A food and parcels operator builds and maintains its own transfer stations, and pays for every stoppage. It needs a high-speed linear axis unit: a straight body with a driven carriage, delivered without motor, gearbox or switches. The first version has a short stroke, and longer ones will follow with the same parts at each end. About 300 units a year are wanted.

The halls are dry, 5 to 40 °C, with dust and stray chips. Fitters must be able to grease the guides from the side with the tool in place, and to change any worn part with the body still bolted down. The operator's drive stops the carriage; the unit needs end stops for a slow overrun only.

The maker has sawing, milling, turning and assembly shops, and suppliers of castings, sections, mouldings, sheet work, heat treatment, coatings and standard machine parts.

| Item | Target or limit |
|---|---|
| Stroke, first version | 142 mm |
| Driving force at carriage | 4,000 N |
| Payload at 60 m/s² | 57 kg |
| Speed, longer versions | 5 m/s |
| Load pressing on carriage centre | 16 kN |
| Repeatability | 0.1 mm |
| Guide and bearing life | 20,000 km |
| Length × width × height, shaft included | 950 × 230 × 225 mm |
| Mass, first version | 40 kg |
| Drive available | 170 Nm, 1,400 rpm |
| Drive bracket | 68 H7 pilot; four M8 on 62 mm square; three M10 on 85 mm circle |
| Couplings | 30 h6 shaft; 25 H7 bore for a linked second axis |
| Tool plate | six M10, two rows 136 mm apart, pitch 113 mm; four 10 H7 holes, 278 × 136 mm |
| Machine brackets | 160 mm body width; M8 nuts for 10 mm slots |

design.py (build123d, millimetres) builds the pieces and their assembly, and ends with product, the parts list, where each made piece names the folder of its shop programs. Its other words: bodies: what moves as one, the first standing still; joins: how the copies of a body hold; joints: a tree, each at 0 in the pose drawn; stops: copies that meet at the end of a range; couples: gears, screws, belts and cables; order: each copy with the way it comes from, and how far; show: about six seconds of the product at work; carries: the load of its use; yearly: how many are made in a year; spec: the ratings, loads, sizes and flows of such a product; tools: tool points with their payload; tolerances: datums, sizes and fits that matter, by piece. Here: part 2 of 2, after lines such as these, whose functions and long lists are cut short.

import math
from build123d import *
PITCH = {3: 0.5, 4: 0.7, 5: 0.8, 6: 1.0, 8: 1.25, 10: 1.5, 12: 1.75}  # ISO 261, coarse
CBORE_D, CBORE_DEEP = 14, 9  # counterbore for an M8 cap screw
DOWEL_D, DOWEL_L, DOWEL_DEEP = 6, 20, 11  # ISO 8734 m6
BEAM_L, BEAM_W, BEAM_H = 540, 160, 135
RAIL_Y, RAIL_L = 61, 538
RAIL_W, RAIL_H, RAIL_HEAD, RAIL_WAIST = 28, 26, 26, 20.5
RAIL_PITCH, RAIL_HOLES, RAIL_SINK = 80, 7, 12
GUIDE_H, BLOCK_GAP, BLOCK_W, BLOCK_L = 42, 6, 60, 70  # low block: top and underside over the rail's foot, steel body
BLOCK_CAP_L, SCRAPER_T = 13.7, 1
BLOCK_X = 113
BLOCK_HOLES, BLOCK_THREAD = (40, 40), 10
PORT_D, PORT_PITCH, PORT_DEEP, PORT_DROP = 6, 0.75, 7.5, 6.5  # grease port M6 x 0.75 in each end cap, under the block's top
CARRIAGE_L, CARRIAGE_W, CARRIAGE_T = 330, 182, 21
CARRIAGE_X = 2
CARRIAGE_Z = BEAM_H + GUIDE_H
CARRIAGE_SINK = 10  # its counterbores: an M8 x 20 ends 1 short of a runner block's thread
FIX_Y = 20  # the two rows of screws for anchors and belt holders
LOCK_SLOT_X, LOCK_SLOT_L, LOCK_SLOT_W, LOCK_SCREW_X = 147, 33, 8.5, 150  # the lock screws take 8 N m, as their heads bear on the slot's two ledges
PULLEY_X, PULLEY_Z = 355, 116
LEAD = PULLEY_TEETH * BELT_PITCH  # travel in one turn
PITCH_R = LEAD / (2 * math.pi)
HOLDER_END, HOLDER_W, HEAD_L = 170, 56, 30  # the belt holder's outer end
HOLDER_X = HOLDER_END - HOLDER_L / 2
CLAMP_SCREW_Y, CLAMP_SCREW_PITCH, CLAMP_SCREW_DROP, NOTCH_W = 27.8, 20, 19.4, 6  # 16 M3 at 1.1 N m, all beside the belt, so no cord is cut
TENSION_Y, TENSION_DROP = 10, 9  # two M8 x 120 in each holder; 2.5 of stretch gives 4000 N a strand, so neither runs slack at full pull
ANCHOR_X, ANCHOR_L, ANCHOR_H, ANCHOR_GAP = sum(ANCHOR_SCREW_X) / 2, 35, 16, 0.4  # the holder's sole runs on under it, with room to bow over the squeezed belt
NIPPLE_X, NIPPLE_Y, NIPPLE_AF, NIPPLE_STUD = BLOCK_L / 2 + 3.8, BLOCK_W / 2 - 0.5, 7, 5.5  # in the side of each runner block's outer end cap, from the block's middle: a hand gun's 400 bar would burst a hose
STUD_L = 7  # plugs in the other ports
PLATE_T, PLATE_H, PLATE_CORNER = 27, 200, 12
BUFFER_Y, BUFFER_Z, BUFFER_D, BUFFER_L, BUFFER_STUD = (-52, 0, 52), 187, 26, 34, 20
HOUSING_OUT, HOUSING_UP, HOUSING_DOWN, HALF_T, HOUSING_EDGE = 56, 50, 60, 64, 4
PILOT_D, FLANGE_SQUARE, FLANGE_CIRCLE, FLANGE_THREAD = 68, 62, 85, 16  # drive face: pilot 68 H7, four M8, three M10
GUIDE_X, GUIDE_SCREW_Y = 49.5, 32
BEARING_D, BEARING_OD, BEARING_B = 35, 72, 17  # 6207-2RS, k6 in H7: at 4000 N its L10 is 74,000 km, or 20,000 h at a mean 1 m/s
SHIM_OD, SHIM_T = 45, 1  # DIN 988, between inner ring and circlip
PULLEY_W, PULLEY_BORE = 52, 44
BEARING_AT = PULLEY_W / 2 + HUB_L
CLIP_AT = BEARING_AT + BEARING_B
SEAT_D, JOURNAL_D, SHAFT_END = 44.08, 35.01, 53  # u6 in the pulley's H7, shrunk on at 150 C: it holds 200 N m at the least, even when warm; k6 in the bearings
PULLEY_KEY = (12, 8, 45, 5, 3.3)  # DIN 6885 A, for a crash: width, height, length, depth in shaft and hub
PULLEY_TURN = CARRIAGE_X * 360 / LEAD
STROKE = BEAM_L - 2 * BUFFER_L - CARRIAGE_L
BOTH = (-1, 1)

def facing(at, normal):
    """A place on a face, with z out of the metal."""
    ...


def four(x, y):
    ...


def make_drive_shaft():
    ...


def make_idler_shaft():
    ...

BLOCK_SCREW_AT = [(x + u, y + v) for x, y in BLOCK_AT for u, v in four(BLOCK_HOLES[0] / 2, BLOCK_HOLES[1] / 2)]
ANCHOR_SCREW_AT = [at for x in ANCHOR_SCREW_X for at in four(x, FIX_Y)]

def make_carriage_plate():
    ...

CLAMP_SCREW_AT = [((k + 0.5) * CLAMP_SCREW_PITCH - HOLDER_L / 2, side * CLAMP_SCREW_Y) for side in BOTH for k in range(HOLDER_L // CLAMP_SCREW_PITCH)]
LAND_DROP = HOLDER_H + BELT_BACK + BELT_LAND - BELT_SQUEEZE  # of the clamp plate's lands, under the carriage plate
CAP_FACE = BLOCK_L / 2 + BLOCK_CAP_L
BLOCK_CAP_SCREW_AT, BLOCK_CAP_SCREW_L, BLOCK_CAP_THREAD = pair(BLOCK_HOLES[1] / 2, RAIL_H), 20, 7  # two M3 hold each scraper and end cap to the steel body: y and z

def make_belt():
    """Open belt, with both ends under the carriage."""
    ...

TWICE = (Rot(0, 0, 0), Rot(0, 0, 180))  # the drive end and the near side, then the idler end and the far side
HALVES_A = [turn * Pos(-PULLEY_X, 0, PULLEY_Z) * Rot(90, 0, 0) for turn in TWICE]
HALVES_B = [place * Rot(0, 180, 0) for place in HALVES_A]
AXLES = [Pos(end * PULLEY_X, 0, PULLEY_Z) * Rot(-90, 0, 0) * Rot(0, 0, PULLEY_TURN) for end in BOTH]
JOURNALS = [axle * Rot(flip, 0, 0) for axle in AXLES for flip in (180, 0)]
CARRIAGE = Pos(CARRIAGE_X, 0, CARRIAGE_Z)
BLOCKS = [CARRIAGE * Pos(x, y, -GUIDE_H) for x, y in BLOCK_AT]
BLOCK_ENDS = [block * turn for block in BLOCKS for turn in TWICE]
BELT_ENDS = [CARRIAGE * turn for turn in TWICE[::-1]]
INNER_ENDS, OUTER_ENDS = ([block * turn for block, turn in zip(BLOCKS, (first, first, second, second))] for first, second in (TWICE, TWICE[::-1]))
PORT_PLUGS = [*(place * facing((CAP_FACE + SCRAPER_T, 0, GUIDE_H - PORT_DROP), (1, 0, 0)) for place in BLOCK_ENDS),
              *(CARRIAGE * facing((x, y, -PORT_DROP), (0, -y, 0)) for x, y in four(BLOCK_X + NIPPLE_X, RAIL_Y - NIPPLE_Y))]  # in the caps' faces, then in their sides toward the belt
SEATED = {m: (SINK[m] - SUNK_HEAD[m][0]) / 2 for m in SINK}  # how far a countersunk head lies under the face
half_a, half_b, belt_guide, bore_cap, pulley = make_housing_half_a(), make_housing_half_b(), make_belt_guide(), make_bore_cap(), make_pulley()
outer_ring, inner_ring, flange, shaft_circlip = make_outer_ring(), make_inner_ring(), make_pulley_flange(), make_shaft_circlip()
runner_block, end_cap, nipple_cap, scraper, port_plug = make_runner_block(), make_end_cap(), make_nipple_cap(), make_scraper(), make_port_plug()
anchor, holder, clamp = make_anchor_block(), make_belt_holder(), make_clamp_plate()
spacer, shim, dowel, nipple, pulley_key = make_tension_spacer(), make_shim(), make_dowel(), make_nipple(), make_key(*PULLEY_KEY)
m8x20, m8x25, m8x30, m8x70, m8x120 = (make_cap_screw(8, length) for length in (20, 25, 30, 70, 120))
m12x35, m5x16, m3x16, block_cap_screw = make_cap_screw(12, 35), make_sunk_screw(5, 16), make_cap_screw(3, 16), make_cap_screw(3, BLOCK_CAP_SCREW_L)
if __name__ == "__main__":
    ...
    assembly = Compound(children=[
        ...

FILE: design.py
        *[turn * Pos(GUIDE_X - PULLEY_X, side * GUIDE_SCREW_Y, PULLEY_Z + HOUSING_UP - SEATED[5]) * m5x16 for turn in TWICE for side in BOTH],  # Guide screw
        *[place * Pos(0, 0, HALF_T) * bore_cap for place in (HALVES_A[0], HALVES_A[1], HALVES_B[1])],  # Bore cap
        *[place * Pos(0, 0, BEARING_AT) * outer_ring for place in JOURNALS],  # Bearing outer ring
        *[place * Pos(0, 0, BEARING_AT) * inner_ring for place in JOURNALS],  # Bearing inner ring
        *[place * Pos(0, 0, CLIP_AT) * shim for place in JOURNALS],  # Shim
        *[place * Pos(0, 0, CLIP_AT + SHIM_T) * shaft_circlip for place in JOURNALS],  # Shaft circlip
        AXLES[0] * make_drive_shaft(),  # Drive shaft-1
        AXLES[1] * make_idler_shaft(),  # Idler shaft-1
        *[place * pulley for place in AXLES],  # Pulley
        *[place * Pos(0, 0, PULLEY_W / 2) * flange for place in JOURNALS],  # Pulley flange
        *[place * Pos(SEAT_D / 2 - PULLEY_KEY[3], 0, 0) * Rot(0, 90, 0) * pulley_key for place in AXLES],  # Pulley key
        Pos(0, 0, PULLEY_Z) * make_belt(),  # Belt-1
        CARRIAGE * make_carriage_plate(),  # Carriage plate-1
        *[place * runner_block for place in BLOCKS],  # Runner block
        *[place * end_cap for place in INNER_ENDS],  # Block end cap
        *[place * nipple_cap for place in OUTER_ENDS],  # Block nipple cap
        *[place * scraper for place in BLOCK_ENDS],  # Block scraper
        *[place * facing((CAP_FACE + SCRAPER_T, *at), (1, 0, 0)) * block_cap_screw for place in BLOCK_ENDS for at in BLOCK_CAP_SCREW_AT],  # Block cap screw
        *[place * port_plug for place in PORT_PLUGS],  # Block port plug
        *[CARRIAGE * Pos(*at, CARRIAGE_T - CARRIAGE_SINK) * m8x20 for at in BLOCK_SCREW_AT],  # Block screw
        *[CARRIAGE * Pos(*at, CARRIAGE_T - CARRIAGE_SINK) * m8x25 for at in ANCHOR_SCREW_AT],  # Carriage screw
        *[CARRIAGE * Pos(*at, CARRIAGE_T - CARRIAGE_SINK) * m8x25 for at in four(LOCK_SCREW_X, FIX_Y)],  # Lock screw
        *[place * Pos(ANCHOR_X, 0, 0) * anchor for place in BELT_ENDS],  # Anchor block
        *[place * Pos(ANCHOR_X, 0, -DOWEL_L / 2) * dowel for place in BELT_ENDS],  # Anchor dowel
        *[place * Pos(HOLDER_X, 0, 0) * holder for place in BELT_ENDS],  # Belt holder
        *[place * Plane((ANCHOR_X + ANCHOR_L / 2, 0, -TENSION_DROP), x_dir=(0, 1, 0), z_dir=(1, 0, 0)).location * spacer for place in BELT_ENDS],  # Tension spacer
        *[place * Pos(HOLDER_X, 0, -LAND_DROP) * clamp for place in BELT_ENDS],  # Clamp plate
        *[place * Pos(HOLDER_X + x, y, -CLAMP_SCREW_DROP) * m3x16 for place in BELT_ENDS for x, y in CLAMP_SCREW_AT],  # Clamp screw
        *[place * facing((HOLDER_END - CBORE_DEEP, side * TENSION_Y, -TENSION_DROP), (1, 0, 0)) * m8x120 for place in BELT_ENDS for side in BOTH],  # Tension screw
        *[CARRIAGE * facing((x, y, -PORT_DROP), (0, y, 0)) * nipple for x, y in four(BLOCK_X + NIPPLE_X, RAIL_Y + NIPPLE_Y)],  # Grease nipple
    ])


# ================================================================ product
def named(piece, *numbers):
    return [f"{piece}-{n}" for n in numbers]


def run_of(piece, count, group=1):
    """The copies of a piece in the first, second, ... group of so many."""
    return named(piece, *range((group - 1) * count + 1, group * count + 1))


def put(copies, way=None, travel=None, **more):
    return {"put": copies, **({"from": way, "travel": travel} if way else {}), **more}


UP, DOWN, X = [0, 0, 1], [0, 0, -1], [1, 0, 0]
KEY_WAY = [math.cos(math.radians(PULLEY_TURN)), 0, -math.sin(math.radians(PULLEY_TURN))]


def along_x(sign):
    return [sign, 0, 0]


def along_y(sign):
    return [0, sign, 0]


def block_unit(n):
    return [f"Runner block-{n}", f"Block end cap-{n}", f"Block nipple cap-{n}", *run_of("Block scraper", 2, n), *run_of("Block cap screw", 4, n), *run_of("Block port plug", 2, n), f"Block port plug-{n + 8}"]


def block_steps(n, side):
    """A runner block gets its nipple, and is slid onto its rail."""
    steps = [put(block_unit(n)), put([f"Grease nipple-{n}"], along_y(side), 15)]
    return [{"group": f"block {n}", "steps": steps}, put([f"@block {n}"], X, BEAM_L)]


def guide_steps(n):
    """On the near rail (1) or the far one (2): one runner block, then the other."""
    return [*block_steps(n, BOTH[n - 1]), *block_steps(n + 2, BOTH[n - 1])]


def end_steps(n, shaft_copy):
    """At the drive end (1) or the idler end (2): the end plate, then the housing closed over its pulley."""
    end = BOTH[n - 1]
    rotor = [put([shaft_copy]), put([f"Pulley key-{n}"], KEY_WAY, 15), put([f"Pulley-{n}"], along_y(-1), 90)]
    for k, side in zip((2 * n - 1, 2 * n), BOTH):
        rotor += [put([f"Pulley flange-{k}"], along_y(side), 90), put([f"Bearing inner ring-{k}", f"Bearing outer ring-{k}"], along_y(side), 90),
                  put([f"Shim-{k}"], along_y(side), 70), put([f"Shaft circlip-{k}"], along_y(side), 70)]
    housing = [put([f"Housing half A-{n}"]), put(run_of("Split dowel", 2, n), along_y(-end), 20),
               put([f"@rotor {n}"], along_y(-end), 70), put([f"Housing half B-{n}"], along_y(-end), 120),
               put(run_of("Cross screw", 2, 2 * n - 1), along_y(end), 85), put(run_of("Cross screw", 2, 2 * n), along_y(-end), 85),
               put([f"Belt guide-{n}"], along_x(-end), 25), put(run_of("Guide screw", 2, n), UP, 25)]
    plate = [put([f"End plate-{n}"]), put(run_of("Buffer", 3, n), along_x(-end), 25), put(run_of("Housing dowel", 2, n), along_x(end), 20)]
    return [put(run_of("Beam dowel", 2, n), along_x(end), 20), {"group": f"plate {n}", "steps": plate}, put([f"@plate {n}"], along_x(end), 60),
            put(run_of("End plate screw", 4, n), along_x(end), 55), {"group": f"rotor {n}", "steps": rotor}, {"group": f"housing {n}", "steps": housing},
            put([f"@housing {n}"], along_x(end), 40), put(run_of("Housing screw", 2, n), along_x(end), 135)]


def belt_end_steps(n):
    """The holder, with its tension screws and spacer, is screwed down on the clamp plate and the belt's end."""
    end = BOTH[n - 1]
    tensioner = [put([f"Belt holder-{n}"]), put(run_of("Tension screw", 2, n), along_x(end), 135), put([f"Tension spacer-{n}"], along_x(-end), 30)]
    return [{"group": f"tensioner {n}", "steps": tensioner}, put([f"@tensioner {n}"], UP, 60), put(run_of("Clamp screw", len(CLAMP_SCREW_AT), n), UP, 45)]


def carriage_steps():
    """The anchors go on the plate at the bench. The plate is lowered with the tension screws drawn back, and pushed against its datum."""
    anchors = [{"group": f"anchor {n}", "steps": [put([f"Anchor block-{n}"]), put([f"Anchor dowel-{n}"], UP, 20)]} for n in (1, 2)]
    plate = [put(["Carriage plate-1"]), put(["@anchor 1"], DOWN, 30), put(["@anchor 2"], DOWN, 30), put(run_of("Carriage screw", 8), UP, 40)]
    drawn_back = {copy: along_x(17 * end) for n, end in zip((1, 2), BOTH) for copy in run_of("Tension screw", 2, n)}
    return [*anchors, {"group": "plate", "steps": plate}, put(["@plate"], UP, 40, aside=drawn_back),
            put(run_of("Block screw", 16), UP, 40)]


def made(folder, material, finish):
    return {"folder": folder, "material": material, "finish": finish}


def screw(size):
    return {"bought": size, "finish": "zinc steel"}


def unit(name, material, finish, grams, **more):
    return {"bought": name, "material": material, "finish": finish, "grams": grams, **more}


def thread(m, start, end, male, pitch=None):
    return {"male": male, "d": m, "pitch": pitch or PITCH[m], "from": list(start), "to": list(end)}


ALUMINIUM, SILVER, MATT = "aluminium 6061-T6", "natural anodised aluminium", "satin anodised aluminium"
GUIDE_UNIT = "profile rail guide 30, 538 long, with two low runner blocks, 38.7 kN each, nipple ports in the sides of one end cap"
BEARING_UNIT = "ball bearing 6207-2RS, 35 x 72 x 17, 27 kN"
DOWEL_UNIT = unit("hardened dowel pin 6 m6 x 20, steel, ISO 8734", "hardened steel, 60 HRC", "ground steel", 4.44)
TRAVEL = [-STROKE / 2 - CARRIAGE_X, STROKE / 2 - CARRIAGE_X]
TURN = [mm * 360 / LEAD for mm in TRAVEL]
TOOL_POINT = [CARRIAGE_X, 0, CARRIAGE_Z + CARRIAGE_T]
ON_JOURNAL = ("Pulley flange", "Bearing inner ring", "Shim", "Shaft circlip")
BELT_PULL = 4000  # N, which is 153 N m at the drive journal
BEARING_SEATS = [[-JOURNAL_D / 2, 0, end * (BEARING_AT + BEARING_B / 2)] for end in BOTH]
SHAFT_FITS = {"datums": [[-(JOURNAL_D + SEAT_D) / 4, 0, -PULLEY_W / 2], BEARING_SEATS[0]],
              "features": [*({"at": at, "size": [-0.008, 0.008]} for at in BEARING_SEATS),  # 35 k6
                           {"at": [-SEAT_D / 2, 0, 0], "size": [-0.01, 0.006]}]}  # 44 u6

# The axis has no electrics of its own: motor, gearbox, brake, encoder, limit switches and guards are the machine builder's.
# Every screw goes in with medium thread locker.
product = {
    "name": "Toothed-belt linear gantry axis 160",
    "yearly": 300,
    "pieces": {
        "Beam": made("beam", "aluminium 6063-T6", SILVER),
        "Nut strip": made("nut_strip", "mild steel S235", "zinc steel"),
        "End plate": made("end_plate", ALUMINIUM, SILVER),
        "Housing half A": made("housing_half_a", ALUMINIUM, MATT),
        "Housing half B": made("housing_half_b", ALUMINIUM, MATT),
        "Belt guide": made("belt_guide", "acetal (POM)", "black plastic"),
        "Bore cap": made("bore_cap", "PP", "#12388c plastic"),
        "Pulley": made("pulley", ALUMINIUM, "hard anodised aluminium"),
        "Pulley flange": made("pulley_flange", ALUMINIUM, SILVER),
        "Drive shaft": made("drive_shaft", "alloy steel 42CrMo4", "blackened steel"),
        "Idler shaft": made("idler_shaft", "alloy steel 42CrMo4", "blackened steel"),
        "Carriage plate": made("carriage_plate", ALUMINIUM, SILVER),
        "Anchor block": made("anchor_block", ALUMINIUM, SILVER),
        "Belt holder": made("belt_holder", ALUMINIUM, SILVER),
        "Tension spacer": made("tension_spacer", ALUMINIUM, "aluminium"),
        "Clamp plate": made("clamp_plate", ALUMINIUM, SILVER),
        "Rail": unit(GUIDE_UNIT, "bearing steel", "ground steel", 2400),
        "Runner block": unit(GUIDE_UNIT, "bearing steel", "ground steel", 685,
                             threads=[*(thread(8, (*at, GUIDE_H), (*at, GUIDE_H - BLOCK_THREAD), False) for at in four(BLOCK_HOLES[0] / 2, BLOCK_HOLES[1] / 2)),
                                      *(thread(3, (end * BLOCK_L / 2, *at), (end * (BLOCK_L / 2 - BLOCK_CAP_THREAD), *at), False) for end in BOTH for at in BLOCK_CAP_SCREW_AT)]),
        "Block end cap": unit(GUIDE_UNIT, "acetal", "black plastic", 19,
                              threads=[thread(PORT_D, (CAP_FACE, 0, GUIDE_H - PORT_DROP), (CAP_FACE - PORT_DEEP, 0, GUIDE_H - PORT_DROP), False, PORT_PITCH)]),
        "Block nipple cap": unit(GUIDE_UNIT, "acetal", "black plastic", 19,
                                 threads=[thread(PORT_D, (CAP_FACE, 0, GUIDE_H - PORT_DROP), (CAP_FACE - PORT_DEEP, 0, GUIDE_H - PORT_DROP), False, PORT_PITCH),
                                          *(thread(PORT_D, (NIPPLE_X, side * NIPPLE_Y, GUIDE_H - PORT_DROP), (NIPPLE_X, side * (NIPPLE_Y - PORT_DEEP), GUIDE_H - PORT_DROP),
                                                   False, PORT_PITCH) for side in BOTH)]),
        "Block scraper": unit(GUIDE_UNIT, "stainless steel", "stainless steel", 13),
        "Block cap screw": unit(GUIDE_UNIT, "steel", "zinc steel", 1.6, threads=[thread(3, (0, 0, -BLOCK_CAP_SCREW_L), (0, 0, 0), True)]),
        "Block port plug": unit(GUIDE_UNIT, "steel", "zinc steel", 1, threads=[thread(PORT_D, (0, 0, -STUD_L), (0, 0, 0), True, PORT_PITCH)]),
        "Rail plug": unit("cover plug 14 x 3.5 for a size 30 profile rail", "acetal", "#8a877e plastic", 0.7),
        "Belt": unit("timing belt AT10, 50 wide, open, 1640 long, polyurethane with steel cords", "TPU", "#e6e4d6 rubber", 476, flexible=True),
        "Buffer": unit("parabolic rubber buffer 26 x 34 with stud M8 x 20", "rubber", "black rubber", 24, threads=[thread(8, (0, 0, -BUFFER_STUD), (0, 0, 0), True)]),
        "Bearing outer ring": unit(BEARING_UNIT, "bearing steel", "ground steel", 190),
        "Bearing inner ring": unit(BEARING_UNIT, "bearing steel", "ground steel", 100),
        "Shaft circlip": unit("shaft circlip DIN 471 35 x 1.5, groove 33 x 1.6", "spring steel", "blackened spring steel", 4),
        "Shim": unit("shim ring 35 x 45 x 1, steel, DIN 988", "steel strip, cold rolled", "steel", 4.9),
        "Pulley key": unit("parallel key DIN6885 A 12 x 8 x 45, steel C45", "steel C45", "bright steel", 31.9),
        "Beam dowel": DOWEL_UNIT,
        "Housing dowel": DOWEL_UNIT,
        "Split dowel": DOWEL_UNIT,
        "Anchor dowel": DOWEL_UNIT,
        "Grease nipple": unit("funnel grease nipple M6 x 0.75, for the runner blocks", "zinc steel", "zinc steel", 2, threads=[thread(6, (0, 0, -NIPPLE_STUD), (0, 0, 0), True, PORT_PITCH)]),
        "Rail screw": screw("ISO4762 M8x30"),
        "Block screw": screw("ISO4762 M8x20"),
        "Carriage screw": screw("ISO4762 M8x25"),
        "Lock screw": screw("ISO4762 M8x25"),
        "Cross screw": screw("ISO4762 M8x70"),
        "Housing screw": screw("ISO4762 M8x120"),
        "Tension screw": screw("ISO4762 M8x120"),
        "End plate screw": screw("ISO4762 M12x35"),
        "Guide screw": screw("ISO10642 M5x16"),
        "Clamp screw": screw("ISO4762 M3x16"),
    },
    "bodies": {
        "frame": ["Beam-1"],
        "carriage": ["Carriage plate-1", *(copy for n in (1, 2, 3, 4) for copy in block_unit(n)), *run_of("Block screw", 16), *run_of("Carriage screw", 8),
                     *run_of("Lock screw", 4), *run_of("Anchor block", 2), *run_of("Anchor dowel", 2), *run_of("Belt holder", 2), *run_of("Clamp plate", 2),
                     *run_of("Clamp screw", 2 * len(CLAMP_SCREW_AT)), *run_of("Tension screw", 4), *run_of("Tension spacer", 2),
                     *run_of("Grease nipple", 4)],
        "drive pulley": ["Drive shaft-1", "Pulley-1", "Pulley key-1", *(copy for piece in ON_JOURNAL for copy in run_of(piece, 2))],
        "idler pulley": ["Idler shaft-1", "Pulley-2", "Pulley key-2", *(copy for piece in ON_JOURNAL for copy in run_of(piece, 2, 2))],
    },
    "joins": [
        *([plug, f"Rail-{n}", "press"] for n in (1, 2) for plug in run_of("Rail plug", RAIL_HOLES, n)),
        *([pin, "Beam-1", "press"] for pin in run_of("Beam dowel", 4)),
        *([pin, f"End plate-{n}", "press"] for n in (1, 2) for pin in run_of("Housing dowel", 2, n)),
        *([pin, f"Housing half A-{n}", "press"] for n in (1, 2) for pin in run_of("Split dowel", 2, n)),
        *([f"Anchor dowel-{n}", f"Anchor block-{n}", "press"] for n in (1, 2)),
        *([ring, copy, "press"] for n, copy in ((1, "Drive shaft-1"), (2, "Idler shaft-1")) for ring in run_of("Bearing inner ring", 2, n)),
        *([ring, copy, "snap"] for n, copy in ((1, "Drive shaft-1"), (2, "Idler shaft-1")) for ring in run_of("Shaft circlip", 2, n)),
        ["Pulley-1", "Drive shaft-1", "press"], ["Pulley-2", "Idler shaft-1", "press"],
        ["Bore cap-1", "Housing half A-1", "snap"], ["Bore cap-2", "Housing half A-2", "snap"], ["Bore cap-3", "Housing half B-2", "snap"],
    ],
    "joints": [
        {"name": "travel", "type": "slide", "on": "frame", "moves": "carriage", "at": [CARRIAGE_X, -RAIL_Y, BEAM_H + RAIL_H / 2], "axis": X, "range": TRAVEL},
        {"name": "drive", "type": "hinge", "on": "frame", "moves": "drive pulley", "at": [-PULLEY_X, 0, PULLEY_Z], "axis": [0, 1, 0], "range": TURN},
        {"name": "idler", "type": "hinge", "on": "frame", "moves": "idler pulley", "at": [PULLEY_X, 0, PULLEY_Z], "axis": [0, 1, 0]},
    ],
    "stops": [  # for a slow overrun only: the drive stops the carriage
        {"joint": "travel", "at": TRAVEL[0], "between": ["Carriage plate-1", "Buffer-2"]},
        {"joint": "travel", "at": TRAVEL[1], "between": ["Carriage plate-1", "Buffer-5"]},
    ],
    "couples": [
        {"follows": "travel", "drive": "drive", "ratio": LEAD / 360, "between": ["Clamp plate-1", "Pulley-1"], "belt": "Belt-1"},
        {"follows": "idler", "drive": "drive", "ratio": 1, "between": ["Pulley-2", "Pulley-1"], "belt": "Belt-1"},
    ],
    "tools": [{"on": "Carriage plate-1", "at": TOOL_POINT, "payload_kg": 57}],  # at the full 60 m/s2
    "order": [
        put(["Beam-1"]),
        put(run_of("Nut strip", 2), X, BEAM_L),
        put(run_of("Rail", 2), UP, 30),
        put(run_of("Rail screw", 2 * RAIL_HOLES), UP, 50),
        put(run_of("Rail plug", 2 * RAIL_HOLES), UP, 10),
        *guide_steps(1),
        *guide_steps(2),
        *end_steps(1, "Drive shaft-1"),
        *end_steps(2, "Idler shaft-1"),
        put(run_of("Clamp plate", 2), UP, 60),  # laid on the beam's deck, 3.6 under their place
        put(["Belt-1"], in_place="threaded"),  # fed round each pulley by turning it, and along the floor of the beam's channel; its ends are laid in the clamp plates
        *belt_end_steps(1),
        *belt_end_steps(2),
        *carriage_steps(),
        put(run_of("Lock screw", 4), UP, 40),  # they lift the holders off the deck, and are tightened once a hex key has run the tension screws home
        put(["Bore cap-1", "Bore cap-3"], along_y(-1), 25),
        put(["Bore cap-2"], along_y(1), 25),
    ],
    "show": [
        {"move": {"drive": TURN[1] - 6}, "seconds": 1},
        {"move": {"drive": TURN[0] + 6}, "seconds": 1.4},
        {"move": {"drive": TURN[1] / 2}, "seconds": 0.8},
        {"move": {"drive": TURN[0] / 2}, "seconds": 0.6},
        {"move": {"drive": TURN[1] - 6}, "seconds": 1},
        {"move": {"drive": 0}, "seconds": 1.2},
    ],
    "tolerances": {"Drive shaft": SHAFT_FITS, "Idler shaft": SHAFT_FITS},
    "carries": [{"on": ["Carriage plate-1"], "newtons": 16000}],
    "spec": {
        "size": [2 * (PULLEY_X + HOUSING_OUT), None, PLATE_H],
        "grams": 30000,
        "work": [{"drive": "drive", "by": "motor", "out": "travel", "travel": STROKE, "newtons": BELT_PULL}],
        "mates": [["Housing half B-1", f"holes {FLANGE_SQUARE}"]],
        "flows": [{"of": "grease", "bar": 10, "bore": 2, "in": [CARRIAGE_X + end * (BLOCK_X + NIPPLE_X), side * (RAIL_Y + NIPPLE_Y + 0.3), CARRIAGE_Z - PORT_DROP],
                   "out": [CARRIAGE_X + end * (BLOCK_X + BLOCK_L / 2 + 3), side * RAIL_Y, CARRIAGE_Z - PORT_DROP]} for end in BOTH for side in BOTH],
        "loads": [{"joint": "drive", "newton_metres": round(BELT_PULL * PITCH_R / 1000)}],
    },
}
